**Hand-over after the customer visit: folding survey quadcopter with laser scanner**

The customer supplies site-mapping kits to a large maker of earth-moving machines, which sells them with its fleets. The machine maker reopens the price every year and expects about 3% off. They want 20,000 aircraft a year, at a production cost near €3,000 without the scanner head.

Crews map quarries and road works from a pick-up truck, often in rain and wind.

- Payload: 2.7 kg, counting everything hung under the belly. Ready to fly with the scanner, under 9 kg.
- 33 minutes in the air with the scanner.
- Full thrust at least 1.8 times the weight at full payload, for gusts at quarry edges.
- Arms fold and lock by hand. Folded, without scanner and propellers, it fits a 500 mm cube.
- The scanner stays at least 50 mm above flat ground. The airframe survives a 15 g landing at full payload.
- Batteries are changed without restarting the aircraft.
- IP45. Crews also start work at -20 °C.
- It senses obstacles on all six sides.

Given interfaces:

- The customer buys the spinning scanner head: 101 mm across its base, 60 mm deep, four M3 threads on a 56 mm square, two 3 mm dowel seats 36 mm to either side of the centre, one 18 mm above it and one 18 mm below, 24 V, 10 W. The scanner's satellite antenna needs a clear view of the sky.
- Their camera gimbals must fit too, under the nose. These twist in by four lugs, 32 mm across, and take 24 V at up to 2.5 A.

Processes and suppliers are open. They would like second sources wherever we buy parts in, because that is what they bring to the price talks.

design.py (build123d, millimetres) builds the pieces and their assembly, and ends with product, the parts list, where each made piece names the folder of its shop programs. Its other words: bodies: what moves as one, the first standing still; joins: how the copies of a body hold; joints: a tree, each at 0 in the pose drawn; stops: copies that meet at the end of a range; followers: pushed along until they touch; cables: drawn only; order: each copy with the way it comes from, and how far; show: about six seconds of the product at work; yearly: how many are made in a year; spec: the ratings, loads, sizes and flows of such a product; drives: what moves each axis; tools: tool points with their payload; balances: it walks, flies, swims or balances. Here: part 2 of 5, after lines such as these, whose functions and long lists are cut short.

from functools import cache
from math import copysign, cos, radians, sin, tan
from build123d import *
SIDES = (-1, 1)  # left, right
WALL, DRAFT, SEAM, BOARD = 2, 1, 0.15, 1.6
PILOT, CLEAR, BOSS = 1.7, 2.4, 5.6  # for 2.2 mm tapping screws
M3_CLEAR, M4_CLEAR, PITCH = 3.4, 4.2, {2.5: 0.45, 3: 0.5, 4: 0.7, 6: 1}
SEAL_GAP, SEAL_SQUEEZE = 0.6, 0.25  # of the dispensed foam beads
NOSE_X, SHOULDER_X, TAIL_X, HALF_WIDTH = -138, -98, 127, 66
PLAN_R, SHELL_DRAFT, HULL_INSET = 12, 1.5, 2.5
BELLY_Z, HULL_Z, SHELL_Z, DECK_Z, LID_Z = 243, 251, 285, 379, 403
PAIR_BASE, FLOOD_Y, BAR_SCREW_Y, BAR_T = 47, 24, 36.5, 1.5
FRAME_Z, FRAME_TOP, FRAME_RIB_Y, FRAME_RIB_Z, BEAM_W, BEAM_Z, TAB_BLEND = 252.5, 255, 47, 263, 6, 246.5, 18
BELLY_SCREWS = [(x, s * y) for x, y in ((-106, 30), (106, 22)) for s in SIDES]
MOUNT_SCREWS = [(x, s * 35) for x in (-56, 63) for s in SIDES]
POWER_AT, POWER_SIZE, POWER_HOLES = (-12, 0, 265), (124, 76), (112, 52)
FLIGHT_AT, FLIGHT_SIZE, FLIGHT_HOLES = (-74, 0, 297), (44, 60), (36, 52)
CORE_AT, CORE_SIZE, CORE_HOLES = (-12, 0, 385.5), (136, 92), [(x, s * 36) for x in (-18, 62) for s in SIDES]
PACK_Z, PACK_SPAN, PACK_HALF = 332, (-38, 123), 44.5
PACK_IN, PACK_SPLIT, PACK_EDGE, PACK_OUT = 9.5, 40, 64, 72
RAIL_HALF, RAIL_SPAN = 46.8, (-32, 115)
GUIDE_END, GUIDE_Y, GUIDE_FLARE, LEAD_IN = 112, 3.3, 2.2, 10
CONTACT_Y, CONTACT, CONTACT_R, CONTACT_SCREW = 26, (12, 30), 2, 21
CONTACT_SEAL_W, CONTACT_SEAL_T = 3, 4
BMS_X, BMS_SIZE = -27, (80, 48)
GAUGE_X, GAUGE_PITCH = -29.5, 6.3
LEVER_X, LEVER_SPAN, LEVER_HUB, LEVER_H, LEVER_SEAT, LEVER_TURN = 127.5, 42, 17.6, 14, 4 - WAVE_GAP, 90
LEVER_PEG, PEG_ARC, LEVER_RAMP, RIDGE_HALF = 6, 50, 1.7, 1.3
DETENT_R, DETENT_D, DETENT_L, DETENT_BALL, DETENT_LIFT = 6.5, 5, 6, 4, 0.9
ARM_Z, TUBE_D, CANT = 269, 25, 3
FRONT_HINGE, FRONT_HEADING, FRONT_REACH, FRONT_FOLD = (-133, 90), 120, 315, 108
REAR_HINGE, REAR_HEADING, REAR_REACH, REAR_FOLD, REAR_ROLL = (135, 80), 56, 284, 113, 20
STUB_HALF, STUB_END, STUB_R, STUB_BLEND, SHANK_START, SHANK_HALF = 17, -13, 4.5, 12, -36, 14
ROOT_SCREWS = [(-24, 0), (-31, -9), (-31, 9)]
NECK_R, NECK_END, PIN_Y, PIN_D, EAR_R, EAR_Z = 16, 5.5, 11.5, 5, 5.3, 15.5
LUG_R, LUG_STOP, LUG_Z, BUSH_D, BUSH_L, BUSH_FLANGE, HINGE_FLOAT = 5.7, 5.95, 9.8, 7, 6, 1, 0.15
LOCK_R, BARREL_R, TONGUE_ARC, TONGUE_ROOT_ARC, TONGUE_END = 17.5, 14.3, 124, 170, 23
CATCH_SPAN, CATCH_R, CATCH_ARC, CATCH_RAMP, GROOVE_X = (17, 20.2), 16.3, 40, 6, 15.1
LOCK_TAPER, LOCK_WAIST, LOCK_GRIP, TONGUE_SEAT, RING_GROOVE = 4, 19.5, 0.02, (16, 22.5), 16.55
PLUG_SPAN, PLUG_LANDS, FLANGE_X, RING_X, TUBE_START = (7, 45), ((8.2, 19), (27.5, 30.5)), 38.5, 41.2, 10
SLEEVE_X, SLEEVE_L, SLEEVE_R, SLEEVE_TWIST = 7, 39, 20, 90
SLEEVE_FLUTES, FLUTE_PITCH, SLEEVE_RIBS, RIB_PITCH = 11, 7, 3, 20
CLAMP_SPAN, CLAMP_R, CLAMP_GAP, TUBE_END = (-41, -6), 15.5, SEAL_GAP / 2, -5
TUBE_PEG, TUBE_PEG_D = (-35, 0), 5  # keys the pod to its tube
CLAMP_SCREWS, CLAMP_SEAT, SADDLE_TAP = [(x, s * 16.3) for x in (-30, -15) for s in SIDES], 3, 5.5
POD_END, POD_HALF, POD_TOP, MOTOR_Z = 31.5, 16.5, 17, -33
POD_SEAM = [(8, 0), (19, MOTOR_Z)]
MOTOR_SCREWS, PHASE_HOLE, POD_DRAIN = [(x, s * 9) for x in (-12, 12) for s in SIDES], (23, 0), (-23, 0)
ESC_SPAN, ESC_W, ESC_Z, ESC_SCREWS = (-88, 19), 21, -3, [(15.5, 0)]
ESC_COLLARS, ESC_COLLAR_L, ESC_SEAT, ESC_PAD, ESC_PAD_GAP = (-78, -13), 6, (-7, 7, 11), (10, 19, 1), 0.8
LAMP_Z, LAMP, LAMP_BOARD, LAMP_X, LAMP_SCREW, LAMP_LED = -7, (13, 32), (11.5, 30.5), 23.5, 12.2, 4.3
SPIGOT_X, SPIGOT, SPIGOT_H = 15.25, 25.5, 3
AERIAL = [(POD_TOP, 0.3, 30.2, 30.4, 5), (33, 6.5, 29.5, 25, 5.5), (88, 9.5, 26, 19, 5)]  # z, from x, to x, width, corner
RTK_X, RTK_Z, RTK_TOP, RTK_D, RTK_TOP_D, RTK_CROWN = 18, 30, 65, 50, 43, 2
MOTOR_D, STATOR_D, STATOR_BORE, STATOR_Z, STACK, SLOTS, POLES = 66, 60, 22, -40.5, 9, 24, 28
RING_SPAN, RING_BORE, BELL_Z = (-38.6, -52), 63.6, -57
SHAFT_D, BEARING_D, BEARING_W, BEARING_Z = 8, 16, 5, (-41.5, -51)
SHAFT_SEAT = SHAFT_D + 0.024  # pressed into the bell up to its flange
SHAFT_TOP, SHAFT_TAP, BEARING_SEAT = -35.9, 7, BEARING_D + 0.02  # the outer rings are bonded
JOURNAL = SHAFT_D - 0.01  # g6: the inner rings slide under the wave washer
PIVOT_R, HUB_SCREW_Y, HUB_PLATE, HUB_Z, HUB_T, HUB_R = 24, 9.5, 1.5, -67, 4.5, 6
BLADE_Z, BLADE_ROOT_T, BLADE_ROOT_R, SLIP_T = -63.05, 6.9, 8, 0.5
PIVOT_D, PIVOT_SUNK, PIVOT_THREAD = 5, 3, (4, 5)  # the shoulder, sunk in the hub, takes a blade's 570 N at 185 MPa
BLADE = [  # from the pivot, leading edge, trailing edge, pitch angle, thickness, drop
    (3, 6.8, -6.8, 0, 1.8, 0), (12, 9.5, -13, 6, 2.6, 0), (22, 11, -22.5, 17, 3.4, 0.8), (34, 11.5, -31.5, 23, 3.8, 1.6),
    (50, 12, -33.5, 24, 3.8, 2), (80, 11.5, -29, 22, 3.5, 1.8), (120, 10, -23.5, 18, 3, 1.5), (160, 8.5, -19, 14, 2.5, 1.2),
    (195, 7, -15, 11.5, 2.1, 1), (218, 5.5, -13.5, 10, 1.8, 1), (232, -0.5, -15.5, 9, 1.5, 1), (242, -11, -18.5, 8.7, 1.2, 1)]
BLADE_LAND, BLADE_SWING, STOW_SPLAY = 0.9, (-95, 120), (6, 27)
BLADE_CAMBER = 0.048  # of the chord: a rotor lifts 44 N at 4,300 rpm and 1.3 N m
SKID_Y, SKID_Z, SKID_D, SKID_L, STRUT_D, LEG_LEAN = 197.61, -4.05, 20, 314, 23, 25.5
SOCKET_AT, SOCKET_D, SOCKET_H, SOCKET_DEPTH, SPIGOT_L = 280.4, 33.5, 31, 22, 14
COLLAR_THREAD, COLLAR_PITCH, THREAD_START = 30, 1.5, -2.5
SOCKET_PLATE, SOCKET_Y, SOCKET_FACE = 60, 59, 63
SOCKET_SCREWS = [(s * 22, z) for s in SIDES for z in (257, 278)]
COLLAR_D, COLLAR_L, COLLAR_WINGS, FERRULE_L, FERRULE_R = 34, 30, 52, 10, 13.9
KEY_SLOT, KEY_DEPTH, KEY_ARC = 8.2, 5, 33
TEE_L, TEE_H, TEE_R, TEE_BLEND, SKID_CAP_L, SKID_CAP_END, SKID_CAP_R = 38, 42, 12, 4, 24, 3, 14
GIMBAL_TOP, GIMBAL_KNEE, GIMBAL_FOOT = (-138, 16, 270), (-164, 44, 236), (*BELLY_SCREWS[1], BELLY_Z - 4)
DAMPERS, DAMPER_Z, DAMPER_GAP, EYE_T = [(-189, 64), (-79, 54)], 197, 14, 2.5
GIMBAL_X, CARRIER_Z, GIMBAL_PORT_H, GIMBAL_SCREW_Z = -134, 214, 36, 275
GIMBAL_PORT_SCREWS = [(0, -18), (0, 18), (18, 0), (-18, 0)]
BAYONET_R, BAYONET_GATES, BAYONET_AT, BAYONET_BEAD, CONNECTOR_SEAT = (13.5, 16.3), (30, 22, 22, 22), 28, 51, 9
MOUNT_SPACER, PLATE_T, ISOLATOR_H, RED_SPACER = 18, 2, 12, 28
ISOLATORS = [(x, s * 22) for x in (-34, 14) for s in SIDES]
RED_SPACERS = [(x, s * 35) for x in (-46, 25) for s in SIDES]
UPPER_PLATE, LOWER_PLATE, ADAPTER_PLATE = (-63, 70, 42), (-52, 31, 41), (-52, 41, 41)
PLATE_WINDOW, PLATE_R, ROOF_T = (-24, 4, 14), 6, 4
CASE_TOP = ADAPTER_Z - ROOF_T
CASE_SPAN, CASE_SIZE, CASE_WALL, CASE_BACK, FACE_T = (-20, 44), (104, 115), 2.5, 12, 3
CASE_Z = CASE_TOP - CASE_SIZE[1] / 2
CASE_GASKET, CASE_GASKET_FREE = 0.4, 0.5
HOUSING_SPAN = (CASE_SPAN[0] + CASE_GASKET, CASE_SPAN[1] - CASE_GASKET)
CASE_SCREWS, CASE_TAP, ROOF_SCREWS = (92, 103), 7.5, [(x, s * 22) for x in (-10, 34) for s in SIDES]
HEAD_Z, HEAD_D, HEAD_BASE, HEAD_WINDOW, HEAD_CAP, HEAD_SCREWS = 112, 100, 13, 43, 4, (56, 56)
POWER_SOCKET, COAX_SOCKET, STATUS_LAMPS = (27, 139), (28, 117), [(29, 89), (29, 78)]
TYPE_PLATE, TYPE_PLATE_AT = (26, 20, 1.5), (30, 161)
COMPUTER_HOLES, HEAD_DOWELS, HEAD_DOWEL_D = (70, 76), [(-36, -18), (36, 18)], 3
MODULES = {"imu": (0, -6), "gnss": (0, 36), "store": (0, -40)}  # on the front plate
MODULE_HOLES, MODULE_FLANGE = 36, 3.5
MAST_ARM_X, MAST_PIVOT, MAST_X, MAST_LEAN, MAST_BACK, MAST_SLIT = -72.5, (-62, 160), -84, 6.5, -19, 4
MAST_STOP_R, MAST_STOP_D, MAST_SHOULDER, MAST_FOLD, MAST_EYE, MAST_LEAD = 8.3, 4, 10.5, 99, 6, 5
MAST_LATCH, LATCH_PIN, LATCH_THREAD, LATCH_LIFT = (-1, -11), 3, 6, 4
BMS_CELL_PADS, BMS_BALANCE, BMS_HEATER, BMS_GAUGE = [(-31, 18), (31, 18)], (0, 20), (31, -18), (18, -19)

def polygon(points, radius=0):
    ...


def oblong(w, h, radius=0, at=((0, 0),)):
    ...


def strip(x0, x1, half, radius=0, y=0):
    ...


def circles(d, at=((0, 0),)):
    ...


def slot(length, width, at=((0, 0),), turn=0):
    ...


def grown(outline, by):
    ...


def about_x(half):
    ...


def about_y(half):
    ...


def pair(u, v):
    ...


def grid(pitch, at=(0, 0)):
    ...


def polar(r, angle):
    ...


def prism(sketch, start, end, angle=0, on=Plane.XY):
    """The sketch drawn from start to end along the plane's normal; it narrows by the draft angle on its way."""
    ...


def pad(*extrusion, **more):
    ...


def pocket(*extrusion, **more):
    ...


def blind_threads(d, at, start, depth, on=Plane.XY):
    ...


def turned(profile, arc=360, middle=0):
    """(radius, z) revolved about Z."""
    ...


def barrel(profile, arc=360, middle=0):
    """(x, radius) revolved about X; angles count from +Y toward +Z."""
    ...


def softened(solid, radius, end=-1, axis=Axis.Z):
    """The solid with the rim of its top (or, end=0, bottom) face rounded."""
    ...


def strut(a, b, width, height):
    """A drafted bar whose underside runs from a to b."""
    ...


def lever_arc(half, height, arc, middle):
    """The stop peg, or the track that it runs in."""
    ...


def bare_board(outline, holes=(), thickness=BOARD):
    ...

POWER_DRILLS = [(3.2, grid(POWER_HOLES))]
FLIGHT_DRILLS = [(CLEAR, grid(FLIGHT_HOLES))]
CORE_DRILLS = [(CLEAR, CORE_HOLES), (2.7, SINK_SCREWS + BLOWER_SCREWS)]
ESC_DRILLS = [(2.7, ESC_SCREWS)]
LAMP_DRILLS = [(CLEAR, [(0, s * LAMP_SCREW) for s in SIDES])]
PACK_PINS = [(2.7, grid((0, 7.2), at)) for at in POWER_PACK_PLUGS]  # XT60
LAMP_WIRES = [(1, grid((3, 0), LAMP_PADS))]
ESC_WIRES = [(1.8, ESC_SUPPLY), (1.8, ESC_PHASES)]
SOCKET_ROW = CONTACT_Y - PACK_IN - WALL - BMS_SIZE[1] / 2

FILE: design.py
BMS_WIRES = [(3, BMS_CELL_PADS), (2.2, pair(10, SOCKET_ROW)), (1, [(5 * k, SOCKET_ROW) for k in (-1, 0, 1)])]


def make_power_board():
    return bare_board(oblong(*POWER_SIZE), POWER_DRILLS + PACK_PINS)


def make_flight_board():
    return bare_board(oblong(*FLIGHT_SIZE), FLIGHT_DRILLS)


def make_core_board():
    return bare_board(oblong(*CORE_SIZE), CORE_DRILLS)


def make_speed_controller():
    return bare_board(strip(*ESC_SPAN, ESC_W / 2), ESC_DRILLS + ESC_WIRES)


def make_lamp_board():
    return bare_board(oblong(*LAMP_BOARD), LAMP_DRILLS + LAMP_WIRES)


def make_battery_board():
    return bare_board(oblong(*BMS_SIZE), BMS_WIRES)


# ---------------------------------------------------------------- batteries
# A pack lies on its split: X along the body, Z outward.

PACK_FLOOR, PACK_SHOULDER, PACK_FACE = PACK_IN - PACK_SPLIT, PACK_EDGE - PACK_SPLIT, PACK_OUT - PACK_SPLIT
PACK_BEVEL = (20, 12, 9)  # front, rear, top and bottom
GAUGE = Plane((GAUGE_X, 0, PACK_SHOULDER + (GAUGE_X - PACK_SPAN[0]) * (PACK_FACE - PACK_SHOULDER) / PACK_BEVEL[0] - 0.1), x_dir=(0, 1, 0), z_dir=(PACK_SHOULDER - PACK_FACE, 0, PACK_BEVEL[0]))


def pack_plan(inset):
    return strip(PACK_SPAN[0] + inset, PACK_SPAN[1] - inset, PACK_HALF - inset, 5 - inset)


def pack_cover_form(inset):
    lean = PACK_SHOULDER * tan(radians(DRAFT))
    with BuildPart() as form:
        pad(pack_plan(inset), 0, PACK_SHOULDER - inset / 2, DRAFT)
        with BuildSketch(Plane.XY.offset(PACK_SHOULDER - inset / 2)):
            add(pack_plan(inset + lean - inset / 2 * tan(radians(DRAFT))))
        with BuildSketch(Plane.XY.offset(PACK_FACE - inset)):
            add(strip(PACK_SPAN[0] + PACK_BEVEL[0] + inset / 2, PACK_SPAN[1] - PACK_BEVEL[1] - inset / 2, PACK_HALF - PACK_BEVEL[2] - inset / 2, 3))
        loft(ruled=True)
    return form.part


def pack_rails(side):
    """One half of both rails, tapered at the nose."""
    (nose, tail), t = RAIL_SPAN, side * WALL
    wedge = polygon([(nose - 1, 0), (tail + 1, 0), (tail + 1, t), (nose + LEAD_IN, t), (nose - 1, 0.4 * t)][::side])
    return prism(strip(nose, tail, RAIL_HALF, 2), 0, t) & prism(wedge, -50, 50, on=Plane.XZ)


def pack_ridge():
    """The lever's wing bears on it and holds the pack against its buffer; its inner end is sloped"""
    foot, crest = PACK_FLOOR + WALL + 0.5, LEVER_X + (PACK_SPLIT - LEVER_SPAN / 2 + 1) * tan(radians(0.6))
    slope = polygon([(crest - 2.3, foot), (crest + 1, foot), (crest + 1, foot + 5.7)])
    return prism(polygon(about_x([(PACK_SPAN[1] - 1.5, 5), (crest, RIDGE_HALF)])), 0, foot, 0.6) - prism(slope, -6, 6, on=Plane.XZ)


def make_battery_case():
    with BuildPart() as case:
        add(softened(prism(pack_plan(0), 0, PACK_FLOOR, DRAFT), 2, 0))
        add(pack_rails(-1))
        pad(strip(GUIDE_END + 0.5, RAIL_SPAN[1], RAIL_HALF, 0.5), 0, -9, DRAFT)  # too wide for the guides: front stop, and key against tail first
        add(pack_ridge())
        pocket(pack_plan(WALL), 0, PACK_FLOOR + WALL, DRAFT)
        pocket(pack_plan(1), 0, -1.2)  # locates the cover's lip
        for s in SIDES:
            for x in (BMS_X - 0.95, BMS_X + BOARD + 0.95):  # board guides
                pad(oblong(1.8, 5, 0, [(x, s * (PACK_HALF - 3.8))]), PACK_FLOOR + WALL, -3, 0.6)
        pocket(oblong(*CONTACT[::-1], 2, [(0, CONTACT_Y - PACK_SPLIT)]), PACK_SPAN[0] - 1, PACK_SPAN[0] + 4, on=Plane.YZ)
    return case.part


def make_battery_cover():
    with BuildPart() as cover:
        add(pack_cover_form(0))
        add(pack_rails(1))
        pad(pack_plan(1.05), 0, -1.2)
        add(pack_cover_form(WALL), mode=Mode.SUBTRACT)
        pocket(pack_plan(WALL), 0, -2)
        pocket(oblong(10, 46, 2, [(GAUGE_X, 0)]), PACK_FACE, PACK_SHOULDER - 2)
    return cover.part


def make_contact_seal():
    """Self-adhesive closed-cell foam round a contact block's nose: the locked pack squeezes it by 40%, and rain stays off the blades"""
    with BuildPart() as seal:
        pad(grown(oblong(*CONTACT, CONTACT_R), CONTACT_SEAL_W), 0, CONTACT_SEAL_T)
        pocket(oblong(*CONTACT, CONTACT_R), 0, CONTACT_SEAL_T)
    return seal.part


def lever_ramps():
    """Under each wing's leading edge: they draw the packs home"""
    ramp = prism(polygon([(-RIDGE_HALF, 0), (-4.6, LEVER_RAMP), (-5, 0)]), 10, LEVER_SPAN / 2 + 1, on=Plane.YZ)
    return [Rot(0, 0, turn) * ramp for turn in (0, 180)]


def lever_dimples():
    """90 degree seats for the detent's ball, locked and open"""
    mouth, depth = DETENT_LIFT + DETENT_BALL / 2 * (2 ** 0.5 - 1), DETENT_LIFT + 0.3
    return [Pos(polar(DETENT_R, 270 - turn)) * turned([(0, 0), (mouth, 0), (mouth - depth, depth), (0, depth)]) for turn in (0, LEVER_TURN)]


def make_battery_lever():
    with BuildPart() as lever:
        pad(circles(LEVER_HUB), 0, 10, 2)
        add(softened(prism(slot(LEVER_SPAN, 9), 0, 3, 2), 1))
        add(softened(prism(slot(LEVER_SPAN - 4, 4.4), 0, LEVER_H, 2), 1))
        pocket(circles(12), LEVER_H, LEVER_SEAT, 2)
        pocket(circles(M4_CLEAR), 0, 4)
        add(lever_arc(1.35, 1.5, PEG_ARC + LEVER_TURN, 90 - LEVER_TURN / 2), mode=Mode.SUBTRACT)
        add(lever_ramps() + lever_dimples(), mode=Mode.SUBTRACT)
    return lever.part


# ---------------------------------------------------------------- arm fold
# X runs along the open arm from the pin, Y to the side it folds to, Z along the pin.
# The long knuckle carries the 14 N m of full thrust; sleeve and tongue carry the 6 N m that would fold a rear arm.
# The catch climbs a self-locking ramp across the tongue, and draws the sleeve's cone over tongue and plug until they are clamped together.
# A wide or worn sleeve turns further; the root's ears end its draw.

def lock_cone(x):
    return LOCK_R + 0.1 + (LOCK_WAIST - x) * tan(radians(LOCK_TAPER))


def catch_ramp(z):
    return CATCH_SPAN[1] + z * tan(radians(CATCH_RAMP))


def tongue_inside(x):
    return BARREL_R + 0.1 + (x - NECK_END) * tan(radians(0.8))


def along(radius, *stations):
    return [(x, radius(x)) for x in stations]


TONGUE = [(-3, BARREL_R + 0.1), (1, lock_cone(NECK_END)), *along(lock_cone, NECK_END, TONGUE_END - 0.5), (TONGUE_END, LOCK_R - 0.6), *along(tongue_inside, TONGUE_END, NECK_END)]
SHANK = about_y([(13.5, -SHANK_HALF), (14.2, 0), (13.5, SHANK_HALF)])
SLEEVE_TRAVEL = round(FLANGE_X - catch_ramp(CATCH_R * sin(radians(CATCH_ARC / 2))), 1)


def knuckle(radius, tail):
    """Half round about the pin; its tail, given from the pin, runs from the outer side to the inner."""
    with BuildSketch() as outline:
        with BuildLine():
            Polyline((0, radius), *tail, (0, -radius))
            ThreePointArc((0, -radius), (copysign(radius, -tail[0][0]), 0), (0, radius))
        make_face()
    return Pos(0, PIN_Y) * outline.sketch


def root_room(fold, roll):
    """The cable way, and the slot between the ears, whose back wall stops the folded arm."""
    back, way = Vector(0, PIN_Y) + Vector(polar(LUG_STOP, fold + 90)), Vector(polar(1, fold))
    low, high = back - way * 6, back + way * 14
    with BuildPart() as room:
        pad(oblong(19, 18, 7), NECK_END, SHANK_START, DRAFT, Plane.YZ.rotated((-roll, 0, 0)))
        pad(polygon([(low.X, low.Y), (10, low.Y), (10, high.Y), (high.X, high.Y)]), -LUG_Z - BUSH_FLANGE - HINGE_FLOAT, LUG_Z + BUSH_FLANGE + HINGE_FLOAT)
    return room.part


def catch_groove():
    """Wide at its mouth; the flank toward the tongue's tip is the ramp."""
    mouth = LOCK_R * sin(radians(TONGUE_ARC / 2)) + 1.5
    flanks = polygon([(GROOVE_X, -mouth), (catch_ramp(-mouth), -mouth), (catch_ramp(mouth), mouth), (GROOVE_X - 0.5, mouth), (GROOVE_X, 0)])
    floor = barrel([(NECK_END, CATCH_R - 0.2), (TONGUE_END, CATCH_R - 0.2), (TONGUE_END, 20), (NECK_END, 20)], TONGUE_ROOT_ARC, 180)
    return floor & prism(flanks, -21, 21, on=Plane.XZ)


def arm_root(fold, roll, as_cast):
    level = Plane.XY.rotated((-roll, 0, 0))
    with BuildPart() as root:
        pad(polygon(SHANK, 2), SHANK_START, STUB_END, on=Plane.YZ.rotated((-roll, 0, 0)))
        add(barrel([(STUB_END, 13), (STUB_END, 22), (STUB_END - 0.6, 22)]), mode=Mode.SUBTRACT)
        add(barrel([(STUB_END, 0), (STUB_END, 13), (STUB_END + 3, NECK_R), (NECK_END, NECK_R), (NECK_END, 0)]))
        add(barrel(TONGUE, TONGUE_ARC, 180))
        add(barrel(TONGUE, TONGUE_ROOT_ARC, 180) & prism(circles(3 * LOCK_R), STUB_END, GROOVE_X - 0.6, on=Plane.YZ))
        for s in SIDES:
            pad(knuckle(EAR_R, [(STUB_END + 3.5, 2.5), (STUB_END + 3.5, -8), (-3, -8)]), 0, s * EAR_Z, DRAFT)
        add(catch_groove(), mode=Mode.SUBTRACT)
        add(root_room(fold, roll), mode=Mode.SUBTRACT)
        if not as_cast:
            pocket(circles(PIN_D, [(0, PIN_Y)]), -20, 20)
            pocket(circles(3, ROOT_SCREWS), -20, 20, on=level)
    return root.part


def make_front_arm_root(as_cast=False):
    return arm_root(FRONT_FOLD, 0, as_cast)


def make_left_rear_arm_root(as_cast=False):
    return arm_root(REAR_FOLD, -REAR_ROLL, as_cast)


def make_right_rear_arm_root(as_cast=False):
    return arm_root(REAR_FOLD, REAR_ROLL, as_cast)


PLUG_BORE = TUBE_D / 2 + 0.05


def make_hinge_plug(stock=0):
    start, end = PLUG_SPAN
    with BuildPart() as plug:
        add(barrel([(start, 0), (start, BARREL_R - 0.5), (start + 0.5, BARREL_R), (end - 0.3, BARREL_R), (end, BARREL_R - 0.2), (end, 0)]))
        for (x0, x1), radius in zip(PLUG_LANDS, (lock_cone, lambda x: LOCK_R)):  # bear in the sleeve opposite the tongue, and end its twist
            add(barrel([(x0 - 0.8, 14), *along(radius, x0, x1), (x1 + 0.8, 14)], 2 * (180 - SLEEVE_TWIST) - CATCH_ARC - 1))
        add(barrel([(TONGUE_SEAT[0] - 1, 14), *along(tongue_inside, *TONGUE_SEAT), (TONGUE_SEAT[1] + 1, 14)], 90, 180))  # the open stop
        lug = knuckle(LUG_R, [(2.5, LUG_STOP), (TUBE_START, LUG_STOP), (TUBE_START, -LUG_R)])
        under_sleeve = barrel([(-start, 0), (-start, 22), (0.5, 22), (NECK_END - 0.3, LOCK_R - 0.02), (end, LOCK_R - 0.02), (end, 0)])
        for s in SIDES:
            add(prism(lug, 0, s * LUG_Z, DRAFT) & under_sleeve)
        add(barrel([(start - 0.1, 0), (start - 0.1, 6.5), (TUBE_START, 8), (TUBE_START, PLUG_BORE - 2.5 * stock), (end - 0.6, PLUG_BORE - stock), (end, PLUG_BORE + 0.6 - stock), (end, 0)]), mode=Mode.SUBTRACT)
        for s in SIDES:
            pocket(circles(BUSH_D - 3 * stock, [(0, PIN_Y)]), s * LUG_Z, 0, 1.5 if stock else 0)
    return plug.part


STOP_RING_END = PLUG_SPAN[1] + 1.4


def make_stop_ring():
    """Bonded over the plug's end after the sleeve: it ends the sleeve's travel and carries its O-ring."""
    end, seat, groove, lip = PLUG_SPAN[1], BARREL_R + 0.1, RING_GROOVE, TUBE_D / 2 + 0.2
    return barrel([(FLANGE_X - 0.3, seat + 0.08), (FLANGE_X + 0.2, LOCK_R), (RING_X - 1.1, LOCK_R), (RING_X - 1, groove), (RING_X + 1, groove), (RING_X + 1.1, LOCK_R),
                   (end - 0.5, LOCK_R), (STOP_RING_END, LOCK_R - 2), (STOP_RING_END, lip), (end, lip), (end, seat)])


def make_hinge_bush():
    bore, seat, end = PIN_D / 2 + 0.005, BUSH_D / 2 + 0.008, BUSH_FLANGE - BUSH_L
    return turned([(bore, BUSH_FLANGE), (5, BUSH_FLANGE), (5, 0), (seat, 0), (seat, end + 0.3), (seat - 0.3, end), (bore, end)])


PIN_GROOVE = (4, 0.75)  # for DIN 6799 4
PIN_CLIP, PIN_SOCKET = -2 * EAR_Z - PIN_GROOVE[1] - 0.2, (2.5, 2, 1.2)
PIN = [(0, 2), (3.5, 2), (4, 1.5), (4, 0), (PIN_D / 2 - 0.02, 0), (PIN_D / 2 - 0.02, PIN_CLIP - 0.8), (PIN_D / 2 - 0.4, PIN_CLIP - 1.2), (0, PIN_CLIP - 1.2)]


def make_hinge_pin():
    with BuildPart() as pin:
        add(turned(PIN))
        add(tube(2 * PIN_D, *PIN_GROOVE, PIN_CLIP), mode=Mode.SUBTRACT)
        hexagon_socket(*PIN_SOCKET)
    return pin.part


def sleeve_bore(z):
    """The bore is tightest at the catch, where its two cores meet."""
    x = z + SLEEVE_X
    return lock_cone(min(x, LOCK_WAIST)) - LOCK_GRIP + max(x - LOCK_WAIST, 0) * tan(radians(0.55))


def sleeve_relief(height, arc, middle=0):
    return turned([(SLEEVE_R - 1, 2), (SLEEVE_R + height, 2), (SLEEVE_R + height - 0.4, SLEEVE_L - 5 - 2 * height), (SLEEVE_R - 1, SLEEVE_L - 3 - height)], arc, middle)


def make_lock_sleeve():
    low, high, waist = (x - SLEEVE_X for x in (*CATCH_SPAN, LOCK_WAIST))
    with BuildPart() as catch:
        add(turned([(CATCH_R, low), (LOCK_R + 1, low), (LOCK_R + 1, high + 1), (CATCH_R, high + 1)], CATCH_ARC, 180))
        split(bisect_by=Plane.XY.offset(high).rotated((CATCH_RAMP, 0, 0)), keep=Keep.BOTTOM)
    with BuildPart() as sleeve:
        add(turned([(sleeve_bore(0) + 0.4, 0), (SLEEVE_R + 1.5, 0), (SLEEVE_R + 1.5, 2), (SLEEVE_R + 0.2, 3), (SLEEVE_R - 0.2, SLEEVE_L - 6), (LOCK_R + 1.4, SLEEVE_L),
                    (sleeve_bore(SLEEVE_L), SLEEVE_L), (sleeve_bore(waist), waist), (sleeve_bore(0.4), 0.4)]))
        rib = sleeve_relief(1.3, 14) & prism(strip(LOCK_R, SLEEVE_R + 3, 0.8), 2, SLEEVE_L, 0.6)
        for middle in (90, 270):  # fluted thumb pads above and below
            add(sleeve_relief(0.7, (SLEEVE_FLUTES + 1) * FLUTE_PITCH, middle))
        for middle, (count, pitch) in zip((0, 90, 180, 270), ((SLEEVE_RIBS, RIB_PITCH), (SLEEVE_FLUTES, FLUTE_PITCH)) * 2):
            with PolarLocations(0, count, middle - pitch * (count - 1) / 2, pitch * count):
                add(rib)
        add(catch.part)
    return sleeve.part


# ---------------------------------------------------------------- motor pod

def saddle_side(gap):
    """All that lies under and inboard of the seam between saddle and cover."""
    (x0, _), (x1, z1) = POD_SEAM
    return prism(polygon([(-80, gap), (x0 + 0.7 * gap, gap), (x1 + gap, z1), (x1 + gap, -70), (-80, -70)]), -60, 60, on=Plane.XZ)


def clamp_barrel():
    x0, x1 = CLAMP_SPAN
    return barrel([(x0, 0), (x0, CLAMP_R - 1.5), (x0 + 1.5, CLAMP_R), (x1 + 8, CLAMP_R), (x1 + 8, 0)])


def tube_bed():
    return prism(circles(TUBE_D), -80, 0, on=Plane.YZ) & prism(strip(-80, TUBE_END, TUBE_D), -TUBE_D / 2 - 0.1, TUBE_D, -DRAFT)


def seat_hollow(by=0):
    return prism(strip(TUBE_END + 1.5 - by, ESC_SEAT[1] - 2.5 + by, ESC_SEAT[2] - 2.5 + by, 2), MOTOR_Z, ESC_Z - ESC_PAD_GAP - 2.5 + by, 1.5)


def make_pod_saddle(as_cast=False):
    """The motor's seat, the lower half of the clamp on the tube, and the speed controller's heat sink."""
    floor = MOTOR_Z + WALL
    with BuildPart() as saddle:
        pad(strip(-31, POD_END, POD_HALF - 0.7, 5), 0, MOTOR_Z, DRAFT)
        add(clamp_barrel())
        pad(oblong(8.5, 8, 2.5, CLAMP_SCREWS), 0, -9, 2)
        add(saddle_side(-CLAMP_GAP), mode=Mode.INTERSECT)
        for x0, x1 in ((-29, CLAMP_SPAN[1] - 2), (CLAMP_SPAN[1], POD_END)):
            pocket(strip(x0, x1, POD_HALF - 0.7 - WALL, 3), 0, floor, DRAFT)
        pad(strip(10, POD_END - WALL - 0.3, POD_HALF - WALL - 0.3, 4), MOTOR_Z, floor)
        pad(circles(BOSS, ESC_SCREWS), floor, ESC_Z, 0.6)
        pad(strip(*ESC_SEAT, 2), floor, ESC_Z - ESC_PAD_GAP, 1.5)  # under the transistors
        add(seat_hollow(), mode=Mode.SUBTRACT)
        add(tube_bed(), mode=Mode.SUBTRACT)
        pad(circles(TUBE_PEG_D, [TUBE_PEG]), -TUBE_D / 2 - 0.5, 1.6 - TUBE_D / 2, 2)
        pocket(circles(M3_CLEAR, MOTOR_SCREWS), MOTOR_Z, floor)
        pocket(slot(10, 5, [PHASE_HOLE, POD_DRAIN], 90), MOTOR_Z, floor)  # the well under the clamp drains through the motor
        if not as_cast:
            blind_threads(2.5, ESC_SCREWS, ESC_Z, -SADDLE_TAP)
            blind_threads(2.5, CLAMP_SCREWS, -CLAMP_GAP, -SADDLE_TAP)
    return saddle.part


def make_board_collar():
    """Grips the speed controller's edges, and keeps them off the carbon tube. Z runs along the arm"""
    r, half = TUBE_D / 2 - 1, ESC_COLLAR_L / 2
    with BuildPart() as collar:
        add(turned([(r - 1.1, -half), (r + 0.05, -half), (r + 0.2, 0), (r + 0.05, half), (r - 1.1, half), (r - 1.2, 0)]))
        for s in SIDES:
            pocket(oblong(ESC_W - 0.1, BOARD - 0.1, 0, [(0, ESC_Z + BOARD / 2)]), 0, s * half, -DRAFT)
    return collar.part


def pod_tower(inset):
    return prism(strip(-0.6 + inset, POD_END - inset, POD_HALF - inset, 6 - inset), MOTOR_Z + SEAL_GAP, POD_TOP - inset, 1.4)


def clamp_wells():
    return prism(oblong(5.8, 5.8, 1.5, CLAMP_SCREWS), 14, CLAMP_SEAT, 2)


def make_pod_cover():
    with BuildPart() as cover:
        add(clamp_barrel())
        pad(strip(CLAMP_SPAN[0] + 2, 3, 8.5, 3), 11, POD_TOP - 0.5, 8)
        pad(oblong(9, 8.6, 2.5, CLAMP_SCREWS), 0, 11, 2)
        add(pod_tower(0))
        pad(oblong(SPIGOT, SPIGOT, 3.5, [(SPIGOT_X, 0)]), POD_TOP, POD_TOP + SPIGOT_H, 12)
        pocket(oblong(SPIGOT - 4, SPIGOT - 4, 2, [(SPIGOT_X, 0)]), POD_TOP + SPIGOT_H, POD_TOP, DRAFT)
        add(pod_tower(WALL), mode=Mode.SUBTRACT)
        add(saddle_side(CLAMP_GAP), mode=Mode.SUBTRACT)
        pocket(circles(TUBE_D), -50, 7, on=Plane.YZ)
        pocket(strip(CLAMP_SPAN[0] + 5, -4, 5.5, 2), POD_TOP, CLAMP_R - 0.7)
        add(clamp_wells(), mode=Mode.SUBTRACT)
        pocket(circles(2.8, CLAMP_SCREWS), 0, CLAMP_SEAT)
        pocket(oblong(5, 12, 1, [(RTK_X, 0)]), POD_TOP, POD_TOP - WALL)
        pocket(oblong(*LAMP, 2, [(0, LAMP_Z)]), POD_END + 1, POD_END - 5, on=Plane.YZ)
    return cover.part


def make_lamp_lens():
    """Z points outward from the lamp board's face."""
    face = POD_END - LAMP_X
    screws = [(0, s * LAMP_SCREW) for s in SIDES]
    with BuildPart() as lens:
        add(softened(prism(oblong(LAMP[0] - 0.1, LAMP[1] - 0.1, 2), face - 3, face, DRAFT), 0.8))
        pad(circles(4.6, screws), face - 3, 0, DRAFT)
        pad(circles(8, [(0, s * LAMP_LED) for s in SIDES]), face, face + 0.8, 55)
        pocket(circles(PILOT, screws), 0, 5.6)
    return lens.part


def aerial_form(inset):
    with BuildPart() as form:
        for k, (z, x0, x1, width, corner) in enumerate([AERIAL[0], (POD_TOP + SPIGOT_H, 0.8, 30.1, 29.6, 5)] + AERIAL[1:]):
            with BuildSketch(Plane.XY.offset(z - inset * (k == len(AERIAL)))):
                add(strip(x0 + inset, x1 - inset, width / 2 - inset, corner - inset))
        loft(ruled=True)
    return form.part


def make_antenna_cover():
    with BuildPart() as cover:
        add(softened(aerial_form(0), 1.5))
        add(aerial_form(WALL), mode=Mode.SUBTRACT)
    return cover.part


def make_rtk_pillar():
    _, x0, x1, width, corner = AERIAL[0]
    with BuildPart() as pillar:
        pad(strip(x0 - 0.2, x1 + 0.2, width / 2 + 0.2, corner), RTK_Z - 1, POD_TOP, DRAFT)
        add(Pos(RTK_X, 0, 0) * turned([(0, RTK_Z - WALL), (RTK_D / 2 - 1.5, RTK_Z - WALL), (RTK_D / 2 - 0.3, RTK_Z - 0.8), (RTK_D / 2 - 0.3, RTK_Z), (RTK_D / 2 - 2.05, RTK_Z),
                    (RTK_D / 2 - 2.3, RTK_Z + 2.5), (RTK_D / 2 - 3.6, RTK_Z + 2.5), (RTK_D / 2 - 3.7, RTK_Z), (0, RTK_Z)]))
        pocket(oblong(SPIGOT + 0.6, SPIGOT + 0.6, 3.5, [(SPIGOT_X, 0)]), RTK_Z, POD_TOP, DRAFT)
    return pillar.part


def rtk_form(inset):
    r, top = RTK_TOP_D / 2 - inset, RTK_TOP - inset
    with BuildPart() as form:
        with BuildSketch(Plane.XZ) as section:
            with BuildLine():
                Polyline((0, top + RTK_CROWN), (0, RTK_Z), (RTK_D / 2 - inset, RTK_Z), (r, top))
                TangentArc((0, top + RTK_CROWN), (r, top), tangent=(1, 0))
            make_face()
            fillet(section.vertices().sort_by_distance((r, top))[0], 2.5 - 0.75 * inset)
        revolve(axis=Axis.Z)
    return form.part


def make_rtk_cap():
    with BuildPart() as cap:
        add(rtk_form(0))
        add(rtk_form(WALL), mode=Mode.SUBTRACT)
    return cap.part


# ---------------------------------------------------------------- motor and propeller

BASE_UNDER = MOTOR_Z - 2.8
BASE_VENTS = [s * a for s in SIDES for a in (57, 90, 123)]


def make_motor_base(stock=0):
    rim, hub, seat, end = MOTOR_D / 2, STATOR_BORE / 2 - 0.02 + stock, BEARING_SEAT / 2 - stock, BEARING_Z[1]
    lip, lean = BEARING_Z[0] + BEARING_W, 0.6 * stock
    with BuildPart() as base:
        add(turned([(7.1, MOTOR_Z), (rim - 1, MOTOR_Z), (rim - 0.07, MOTOR_Z - 1), (rim, MOTOR_Z - 5), (rim - 2, MOTOR_Z - 5), (rim - 2.3, BASE_UNDER),
                    (12.6, BASE_UNDER), (12.4, STATOR_Z), (hub + lean, STATOR_Z), (hub, end + 0.5), (hub - 0.5, end),
                    (seat + 0.3, end), (seat, end + 0.3), (seat - lean, lip), (7, lip)]))
        pad(circles(6.6, MOTOR_SCREWS), BASE_UNDER, STATOR_Z + 0.3, 3)
        for angle in BASE_VENTS:
            inner = 18 / abs(sin(radians(angle)))
            pocket(polygon([polar(inner + 0.5, angle - 12), polar(30, angle - 13), polar(30.5, angle), polar(30, angle + 13), polar(inner + 0.5, angle + 12)], 1.5), MOTOR_Z, BASE_UNDER)
        pocket(slot(10, 5, [PHASE_HOLE, POD_DRAIN], 90), MOTOR_Z, BASE_UNDER)
        if not stock:
            pocket(circles(3, MOTOR_SCREWS), MOTOR_Z, STATOR_Z)
    return base.part


BELL_SHOULDER, BELL_BOSS, BELL_DISH = 5.2, 13, -54.5
BELL_OUTSIDE = [(MOTOR_D / 2 - 3, BELL_Z), (MOTOR_D / 2 - 1.1, BELL_Z + 1), (MOTOR_D / 2 - 1, BELL_Z + 2.5), (MOTOR_D / 2 - 0.04, BELL_Z + 3), (MOTOR_D / 2, RING_SPAN[1])]
BELL_VENTS = [polar(PIVOT_R, 45 * k) for k in range(8)]

def make_motor_bell(stock=0):
    spigot, bore = RING_BORE / 2 - 0.02 + stock, SHAFT_D / 2 - 2 * stock
    with BuildPart() as bell:
        add(turned([(bore + stock, BELL_Z), *BELL_OUTSIDE, (spigot, RING_SPAN[1]), (spigot, RING_SPAN[1] + 1.5), (30, RING_SPAN[1] + 1.5), (29.5, BELL_DISH),
                    (BELL_BOSS + 1, BELL_DISH), (BELL_BOSS, RING_SPAN[1]), (BELL_SHOULDER, RING_SPAN[1]), (BELL_SHOULDER, BEARING_Z[1]), (bore, BEARING_Z[1])]))
        pocket(circles(9, BELL_VENTS), BELL_Z, BELL_DISH)
        if not stock:
            pocket(circles(3, [(0, s * HUB_SCREW_Y) for s in SIDES]), BELL_Z, RING_SPAN[1])
    return bell.part


SHAFT = [(JOURNAL / 2 - 0.3, SHAFT_TOP), (JOURNAL / 2, SHAFT_TOP - 0.3), (JOURNAL / 2, BEARING_Z[1]), (SHAFT_SEAT / 2, BEARING_Z[1] - 0.3),
         (SHAFT_SEAT / 2, BELL_Z), (5, BELL_Z), (5, BELL_Z - HUB_PLATE)]


def make_motor_shaft():
    with BuildPart() as shaft:
        add(turned([(0, SHAFT[0][1]), *SHAFT, (0, SHAFT[-1][1])]))
        blind_threads(3, [(0, 0)], SHAFT_TOP, -SHAFT_TAP)
    return shaft.part


SPACER = (BEARING_D - 0.1, 14, BEARING_Z[0] - BEARING_Z[1] - BEARING_W)


def make_bearing_spacer():
    return tube(*SPACER)


HUB_PLAN = about_x([(-PIVOT_R - 6.5, 6.5), (0, 15), (PIVOT_R + 6.5, 6.5)])  # its ends clear the front lock sleeves as the arms fold
HUB_SCREWS, PIVOTS = [(0, s * HUB_SCREW_Y) for s in SIDES], pair(PIVOT_R, 0)
HUB_DRILLS = [(10.1, [(0, 0)]), (PIVOT_D + 0.1, PIVOTS), (3.2, HUB_SCREWS)]


def make_hub_plate():
    with BuildPart() as plate:
        pad(polygon(HUB_PLAN, HUB_R), 0, HUB_PLATE)
        for d, spots in HUB_DRILLS:
            pocket(circles(d, spots), 0, HUB_PLATE)
    return plate.part


PIVOT_FOOT = HUB_Z - PIVOT_SUNK - PIVOT_THREAD[1]


def make_propeller_hub(as_cast=False):
    with BuildPart() as hub:
        pad(polygon(HUB_PLAN, HUB_R), HUB_Z, HUB_Z - HUB_T, 10)
        pad(circles(8.4, HUB_SCREWS), HUB_Z, BELL_Z - HUB_PLATE, 3)
        pad(circles(9, PIVOTS), HUB_Z - HUB_T, PIVOT_FOOT, 8)
        pocket(slot(28, 7), HUB_Z, HUB_Z - HUB_T, 4)
        pocket(circles(6.4, HUB_SCREWS), HUB_Z - HUB_T, HUB_Z - 1.5, 4)
        if not as_cast:
            pocket(circles(M3_CLEAR, HUB_SCREWS), HUB_Z - HUB_T, BELL_Z)
            pocket(circles(PIVOT_THREAD[0], PIVOTS), HUB_Z, PIVOT_FOOT)
            pocket(circles(PIVOT_D, PIVOTS), HUB_Z, HUB_Z - PIVOT_SUNK)
    return hub.part


AEROFOIL = ((0, 0), (0.1, 0.62), (0.33, 1), (0.65, 0.68), (1, 0))  # share of the chord, share of thickness and camber


def camber_line(row, hand):
    """From the leading to the trailing edge at one station; hand is 1 for anticlockwise."""
    x, *edges, pitch, _, drop = row
    lead, trail = (Vector(x, hand * y, y * tan(radians(pitch)) - drop) for y in edges)
    arch = Vector(0, 0, BLADE_CAMBER * (trail - lead).length * min(1, x / BLADE[3][0]))
    return [lead + (trail - lead) * t + arch * h for t, h in AEROFOIL]


def aerofoil(row, hand):
    line, land, body = camber_line(row, hand), Vector(0, 0, BLADE_LAND / 2), Vector(0, 0, row[4] - BLADE_LAND)
    back = [at + land + body * 0.8 * h for at, (_, h) in zip(line, AEROFOIL)]
    face = [at - land - body * 0.2 * h for at, (_, h) in zip(line, AEROFOIL)]
    return Face(Wire([Edge.make_spline(back), Edge.make_line(back[-1], face[-1]), Edge.make_spline(face[::-1]), Edge.make_line(face[0], back[0])]))


def blade(hand):
    with BuildSketch() as tang:
        Circle(BLADE_ROOT_R)
        with Locations((11, 0)):
            Ellipse(17, 7)
    with BuildPart() as part:
        loft([aerofoil(row, hand) for row in BLADE])
        pad(tang.sketch, -BLADE_ROOT_T / 2, BLADE_ROOT_T / 2)
        pocket(circles(PIVOT_D + 0.2), -BLADE_ROOT_T, BLADE_ROOT_T)
    return part.part


def make_anticlockwise_blade():
    return blade(1)


def make_clockwise_blade():
    return blade(-1)


# ---------------------------------------------------------------- legs
# Z runs up the strut, Y outward; socket, ferrule and collar start at the socket's mouth.

LEG = Pos(0, SKID_Y, SKID_Z) * Rot(LEG_LEAN, 0, 0)
SOCKET = LEG * Pos(0, 0, SOCKET_AT)
FLANK = Pos(0, SOCKET_Y, FRAME_Z) * Rot(DRAFT, 0, 0) * Pos(0, 0, -FRAME_Z) * Plane((0, 0, 0), (-1, 0, 0), (0, 1, 0)).location  # the frame's drafted posts
SOCKET_BACK = Plane(SOCKET.inverse() * FLANK)
SOCKET_T, SOCKET_TOP = SOCKET_FACE - SOCKET_Y, SHELL_Z - WALL - 0.2


def make_leg_socket(stock=0):
    bore, plate = STRUT_D / 2 + 0.1, oblong(SOCKET_PLATE, SOCKET_TOP - HULL_Z, 1, [(0, (SOCKET_TOP + HULL_Z) / 2)])
    with BuildPart() as socket:
        add(turned([(0, -0.9), (SOCKET_D / 2, 0.2), (SOCKET_D / 2, SOCKET_H), (1.5, SOCKET_H + 0.4), (0, SOCKET_H + 0.4)]))
        fillet(socket.edges().filter_by(GeomType.CIRCLE).sort_by(Axis.Z)[-2], 6)
        web = prism(oblong(SOCKET_D + 1.2, 2 * SOCKET_H + 2, 6), 14, 0, 1.5, Plane.XZ)
        add(web & prism(plate, 1, 30, on=SOCKET_BACK))
        pad(circles(COLLAR_THREAD + 2 * stock), 1, -SPIGOT_L)  # M30 x 1.5
        pad(plate, 0, SOCKET_T, on=SOCKET_BACK)
        add(turned([(0, 28), (7, 28), (9.8, 26), (10, SOCKET_DEPTH), (bore, SOCKET_DEPTH), (bore + 0.35, -SPIGOT_L), (0, -SPIGOT_L)]), mode=Mode.SUBTRACT)
        pocket(oblong(40, KEY_SLOT), -SPIGOT_L, KEY_DEPTH - SPIGOT_L)  # takes the ferrule's keys
        if not stock:
            pocket(circles(M3_CLEAR, SOCKET_SCREWS), 0, SOCKET_T, on=SOCKET_BACK)
    return socket.part


def make_leg_ferrule():
    """Bonded on the strut: its keys clock the skid, and the collar bears on its end"""
    bore, top = STRUT_D / 2 + 0.05, -SPIGOT_L
    with BuildPart() as ferrule:
        add(turned([(bore, top), (FERRULE_R, top), (FERRULE_R - 0.1, top - FERRULE_L), (bore + 0.1, top - FERRULE_L)]))
        for middle in (0, 180):
            add(turned([(bore, top), (FERRULE_R, top), (FERRULE_R - 0.1, top + KEY_DEPTH - 0.4), (bore + 0.1, top + KEY_DEPTH - 0.4)], KEY_ARC, middle))
    return ferrule.part


COLLAR_LEDGE = -SPIGOT_L - FERRULE_L


def make_leg_collar(as_moulded=False):
    r, major, minor = COLLAR_D / 2, COLLAR_THREAD / 2, (COLLAR_THREAD - COLLAR_PITCH) / 2
    tapped_bore = [(major + 0.1, 0), (major + 0.1, THREAD_START - 1), (major, THREAD_START - 1), (major, -SPIGOT_L - 2.5), (minor, -SPIGOT_L - 2.5), (minor, COLLAR_LEDGE)]
    bore = [(minor - 0.1, 0), (minor - 0.4, COLLAR_LEDGE)] if as_moulded else tapped_bore
    with BuildPart() as collar:
        add(turned([(0, -0.5), (r, -0.5), (r - 0.3, -20), (r - 1, -22), (r - 1.1, -COLLAR_L + 1), (r - 2, -COLLAR_L), (0, -COLLAR_L)]))
        wings = polygon(about_y([(r - 3, -13), (COLLAR_WINGS / 2, -16), (COLLAR_WINGS / 2, -COLLAR_L + 1), (r - 3, -COLLAR_L + 0.5)]), 2)
        for s in SIDES:
            pad(wings, 0, s * 1.8, 3, Plane.XZ)
            pad(oblong(18, 8, 2.5, [(0, -14)]), s * 11, s * (r + 0.6), 8, Plane.XZ)
            pocket(oblong(12, 2, 0.8, [(0, -14)]), s * (r + 0.6), s * r, on=Plane.XZ)
            pocket(oblong(7, 3, 0.8, pair(4.5, 3.5 - COLLAR_L)), s * r, s * (r - 3.8), 3, Plane.XZ)
        add(turned([(0, 0), *bore, (STRUT_D / 2 + 0.15, COLLAR_LEDGE), (STRUT_D / 2 + 0.25, -COLLAR_L), (0, -COLLAR_L)]), mode=Mode.SUBTRACT)
    return collar.part


STRUT_START = SKID_D / 2 + WALL


def make_skid_tee():
    with BuildPart() as tee:
        add(barrel([(-TEE_L / 2, 0), (-TEE_L / 2, TEE_R), (TEE_L / 2, TEE_R), (TEE_L / 2, 0)], middle=270))
        add(turned([(0, 0), (TEE_R - 0.3, 0), (13.4, STRUT_START + 4), (13.4, TEE_H - 0.6), (12.8, TEE_H), (0, TEE_H)]))
        fillet(tee.edges().filter_by(GeomType.BSPLINE), TEE_BLEND)
        add(barrel([(-TEE_L / 2, 0), (-TEE_L / 2, SKID_D / 2 + 0.24), (0, SKID_D / 2 + 0.05), (TEE_L / 2, SKID_D / 2 + 0.24), (TEE_L / 2, 0)]), mode=Mode.SUBTRACT)
        pocket(circles(STRUT_D + 0.7), TEE_H, STRUT_START, 0.55)
    return tee.part


def make_skid_cap():
    r = SKID_CAP_R
    grooves = [p for z in (3.5, 8.5) for p in ((r, z), (r - 0.8, z + 0.3), (r - 0.8, z + 1.2), (r, z + 1.5))]
    return turned([(0, 0), (r - 1.5, 0), (r, 1.5), *grooves, (r, 14), (r - 1.4, 21), (r - 1.6, SKID_CAP_L), (SKID_D / 2 + 0.4, SKID_CAP_L),
                   (SKID_D / 2 - 0.25, SKID_CAP_L - 1), (SKID_D / 2 - 0.25, SKID_CAP_END), (0, SKID_CAP_END)])


# ---------------------------------------------------------------- gimbal bracket

DAMPER_SPOTS = [(x, s * y) for x, y in DAMPERS for s in SIDES]
HULL_NOSE = Plane(Pos(NOSE_X + HULL_INSET, 0, HULL_Z) * Rot(0, DRAFT, 0) * Pos(0, 0, -HULL_Z) * Plane.YZ.location)
GIMBAL_EAR = 3.4


def make_gimbal_bracket(as_cast=False):
    eye_z = DAMPER_Z + DAMPER_GAP
    front, rear = ((*at, eye_z) for at in DAMPERS)
    with BuildPart() as bracket:
        for s in SIDES:
            top, knee, foot, nose, tail = (Vector(x, s * y, z) for x, y, z in (GIMBAL_TOP, GIMBAL_KNEE, GIMBAL_FOOT, front, rear))
            for a, b, before, after in ((top + (0, s * 4.5, 0), knee, 0, 0), (knee, nose, 0, 6), (knee, foot, 0, 3), (foot, tail, 4, 6)):
                way = Vector(b.X - a.X, b.Y - a.Y).normalized()
                add(strut(a + way * before, b - way * after, 5, 4))
            rise = top + (0, s * 4.5, 0) - knee
            web, slope = Plane(knee, x_dir=(rise.X, rise.Y, 0)), rise.Z / Vector(rise.X, rise.Y).length
            gusset = polygon([(0, 0), (11, 0), (14, 14 * slope), (14, 14 * slope + 3.9), (0, 3.9)])
            add(web.location * (prism(gusset, -4, 4, on=Plane.XZ) & prism(strip(-2, 18, 3.2), 0, 20, 2)))
            pad(circles(9, [(knee.X, knee.Y)]), knee.Z - 2, knee.Z + 5, 4)
            pad(circles(11, [(foot.X, foot.Y)]), foot.Z, BELLY_Z, 4)
            pad(Pos(top.Y + s * 2, top.Z) * polygon(about_y([(6.5, -1), (5.5, 9)])), 0, -GIMBAL_EAR, on=HULL_NOSE)
        add(strut(GIMBAL_KNEE, (GIMBAL_KNEE[0], -GIMBAL_KNEE[1], GIMBAL_KNEE[2]), 5, 3.5))
        pad(circles(15, DAMPER_SPOTS), eye_z, eye_z + EYE_T, 4)
        pocket(circles(6, DAMPER_SPOTS), eye_z, eye_z + EYE_T)
        pocket(circles(M3_CLEAR, BELLY_SCREWS[:2]), GIMBAL_FOOT[2], BELLY_Z)
        if not as_cast:
            pocket(circles(CLEAR, pair(GIMBAL_TOP[1], GIMBAL_SCREW_Z)), 0, -GIMBAL_EAR, on=HULL_NOSE)
    return bracket.part


def make_gimbal_carrier():
    hub = Vector(GIMBAL_X, 0, CARRIER_Z)
    with BuildPart() as carrier:
        pad(circles(44, [(GIMBAL_X, 0)]), CARRIER_Z, CARRIER_Z + 3, 4)
        for x, y in DAMPER_SPOTS:
            way = Vector(x - GIMBAL_X, y).normalized()
            add(strut(hub + way * 19, hub + way * 48, 6, 3))
            add(strut(hub + way * 48, Vector(x, y, DAMPER_Z - EYE_T) - way * 9, 6, 3))
            add(strut(Vector(x, y, DAMPER_Z - EYE_T) - way * 9, Vector(x, y, DAMPER_Z - EYE_T) - way * 5, 6, EYE_T))
        pad(circles(15, DAMPER_SPOTS), DAMPER_Z - EYE_T, DAMPER_Z, 4)
        pocket(circles(6, DAMPER_SPOTS), DAMPER_Z - EYE_T, DAMPER_Z)
        pocket(circles(20, [(GIMBAL_X, 0)]), CARRIER_Z, CARRIER_Z + 3)
        pocket(circles(2.6, [(GIMBAL_X + x, y) for x, y in GIMBAL_PORT_SCREWS]), CARRIER_Z, CARRIER_Z + 3)
    return carrier.part


def gimbal_port_form(inset):
    return turned([(0, 0), (21.5 - inset, 0), (21 - inset, -20), (19.5 - inset, -22), (19 - inset, inset - GIMBAL_PORT_H), (0, inset - GIMBAL_PORT_H)])


def make_gimbal_port():
    """A bayonet socket. A gimbal's four lugs enter by the gates, one of them wider, and turn over the beads up to the ribs, where the spring pins seat them."""
    floor, (mouth, gate) = WALL - GIMBAL_PORT_H, BAYONET_R
    with BuildPart() as port:
        add(gimbal_port_form(0))
        add(gimbal_port_form(WALL), mode=Mode.SUBTRACT)
        bead = Rot(0, 0, BAYONET_BEAD) * prism(polygon(about_y([(1.5, floor), (0.3, floor + 0.5)])), mouth - 1, 18, on=Plane.YZ)
        ribs = [prism(strip(inner, 22, 2.4), floor, top, 0.6) & gimbal_port_form(1) for inner, top in ((15.5, 0), (mouth + 0.5, CONNECTOR_SEAT - GIMBAL_PORT_H))]
        with PolarLocations(0, len(GIMBAL_PORT_SCREWS)):
            for feature in (*ribs, bead):
                add(feature)
        pocket(circles(PILOT, GIMBAL_PORT_SCREWS), 0, -7)
        pocket(circles(2 * mouth), -GIMBAL_PORT_H, floor + 1)
        for k, arc in enumerate(BAYONET_GATES):
            add(turned([(1, -GIMBAL_PORT_H), (gate, -GIMBAL_PORT_H), (gate, floor), (1, floor)], arc, BAYONET_AT + 90 * k), mode=Mode.SUBTRACT)
    return port.part


# ---------------------------------------------------------------- scanner

def mount_plate(size, screws):
    with BuildPart() as plate:
        pad(strip(*size, PLATE_R), 0, PLATE_T)
        pocket(strip(*PLATE_WINDOW, PLATE_R), 0, PLATE_T)
        pocket(circles(M3_CLEAR, screws), 0, PLATE_T)
    return plate.part


def make_upper_mount_plate():
    return mount_plate(UPPER_PLATE, MOUNT_SCREWS + ISOLATORS)


def make_lower_mount_plate():
    return mount_plate(LOWER_PLATE, RED_SPACERS + ISOLATORS)


def make_adapter_plate():
    return mount_plate(ADAPTER_PLATE, RED_SPACERS + ROOF_SCREWS)


ROOF_DRILLS = [(M3_CLEAR, ROOF_SCREWS), (7, RED_SPACERS[2:])]
MAST_ARM = (MAST_PIVOT[0] - 8, MAST_PIVOT[0] + 8)
MAST = Pos(MAST_X, *MAST_PIVOT) * Rot(MAST_LEAN, 0, 0)
MAST_STOP_AT = tuple((MAST * Pos(0, 0, MAST_STOP_R)).position)[1:]
MAST_LATCH_AT = tuple((MAST * Pos(0, *MAST_LATCH)).position)[1:]
MAST_BEND, MAST_TAB_END = MAST_ARM_X + ROOF_T, MAST_PIVOT[1] - 18


def roof_plan(arm_end):
    half = CASE_SIZE[0] / 2
    return [(arm_end, MAST_ARM[0]), (-41, MAST_ARM[0]), (-23, -half), (CASE_SPAN[1] + CASE_BACK, -half), (CASE_SPAN[1] + CASE_BACK, half),
            (-23, half), (-23, -28), (-49, MAST_ARM[1]), (arm_end, MAST_ARM[1])]


def make_scanner_roof():
    """The plate that the scanner hangs from; its bent arm carries the mast."""
    with BuildPart() as roof:
        pad(polygon(roof_plan(MAST_BEND)), CASE_TOP, CASE_TOP + ROOF_T)
        revolve(roof.faces().sort_by(Axis.X)[0], Axis((MAST_BEND, 0, CASE_TOP - ROOF_T), (0, -1, 0)), 90)
        pad(oblong(ROOF_T, 16, 0, [(MAST_ARM_X - ROOF_T / 2, MAST_PIVOT[0])]), CASE_TOP - ROOF_T, MAST_TAB_END)
        for d, holes in ROOF_DRILLS:
            pocket(circles(d, holes), CASE_TOP, CASE_TOP + ROOF_T)
        for d, at in ((M4_CLEAR, MAST_PIVOT), (MAST_STOP_D, MAST_STOP_AT), (LATCH_THREAD, MAST_LATCH_AT)):
            pocket(circles(d, [at]), MAST_ARM_X, MAST_ARM_X - ROOF_T, on=Plane.YZ)
    return roof.part


def case_outline(inset=0):
    y, z, corner = CASE_SIZE[0] / 2 - inset, CASE_SIZE[1] / 2 - inset, 3
    return about_y([(y - corner, -z), (y, corner - z), (y, z - corner), (y - corner, z)])


def case_void():
    """Thick at the corners for the cover screws, and under the roof's screws."""
    y, z, rib = CASE_SIZE[0] / 2 - CASE_WALL, CASE_SIZE[1] / 2 - CASE_WALL, ROOF_SCREWS[1][1]
    return about_y([(y - 8, -z), (y - 7, 6 - z), (y - 6, 7 - z), (y, 8 - z), (y, z - 8), (y - 6, z - 7), (y - 7, z - 6), (y - 8, z), (rib + 6, z), (rib + 4, z - 2.5), (rib - 4, z - 2.5), (rib - 6, z)])


CASE_PORTS = [(12, [POWER_SOCKET]), (6.35, [COAX_SOCKET]), (5, STATUS_LAMPS)]
PORT_PITCH = {12: 1, 6.35: 0.706}  # M12 x 1 and the SMA's 1/4-36


def make_scanner_housing():
    top = CASE_SIZE[1] / 2
    with BuildPart() as housing:
        pad(polygon(case_outline()), *HOUSING_SPAN, on=Plane.YZ)
        pocket(polygon(case_void()), *CASE_SPAN, on=Plane.YZ)
        for x, way in zip(HOUSING_SPAN, (1, -1)):
            blind_threads(3, grid(CASE_SCREWS), x, way * CASE_TAP, Plane.YZ)
        pocket(circles(3, ROOF_SCREWS), top, top - 6)
        for d, spots in CASE_PORTS:
            pocket(circles(d, [(x, z - CASE_Z) for x, z in spots]), 45, 55, on=Plane.XZ)
    return housing.part


def make_scanner_gasket():
    with BuildPart() as gasket:
        add(bare_board(polygon(case_outline()), [(3, grid(CASE_SCREWS))], CASE_GASKET_FREE))
        pocket(polygon(case_void()), 0, CASE_GASKET_FREE)
    return gasket.part


def make_type_plate():
    with BuildPart() as plate:
        pad(oblong(*TYPE_PLATE), 0, BAR_T)
    return plate.part


MODULE_SCREWS = [(y + s * MODULE_HOLES / 2, z) for y, z in MODULES.values() for s in SIDES]
FACE_DRILLS = [(M3_CLEAR, grid(CASE_SCREWS) + grid(HEAD_SCREWS, (0, HEAD_Z - CASE_Z))), (12, [(34, HEAD_Z - CASE_Z)])]
FACE_DOWELS = [(-x, y + HEAD_Z - CASE_Z) for x, y in HEAD_DOWELS]


def make_scanner_front_plate():
    with BuildPart() as plate:
        pad(polygon(case_outline()), 0, FACE_T)
        for d, spots in FACE_DRILLS + [(2.5, MODULE_SCREWS), (HEAD_DOWEL_D, FACE_DOWELS)]:
            pocket(circles(d, spots), 0, FACE_T)
    return plate.part


BACK_BORE, BACK_SEAT = 6, 6
BACK_POCKET, BACK_FLOOR, BACK_NOTCHES = (58, 98, 6), 3, [(s * (CASE_SIZE[0] / 2 + 1.8), z) for s in SIDES for z in (4, 44)]
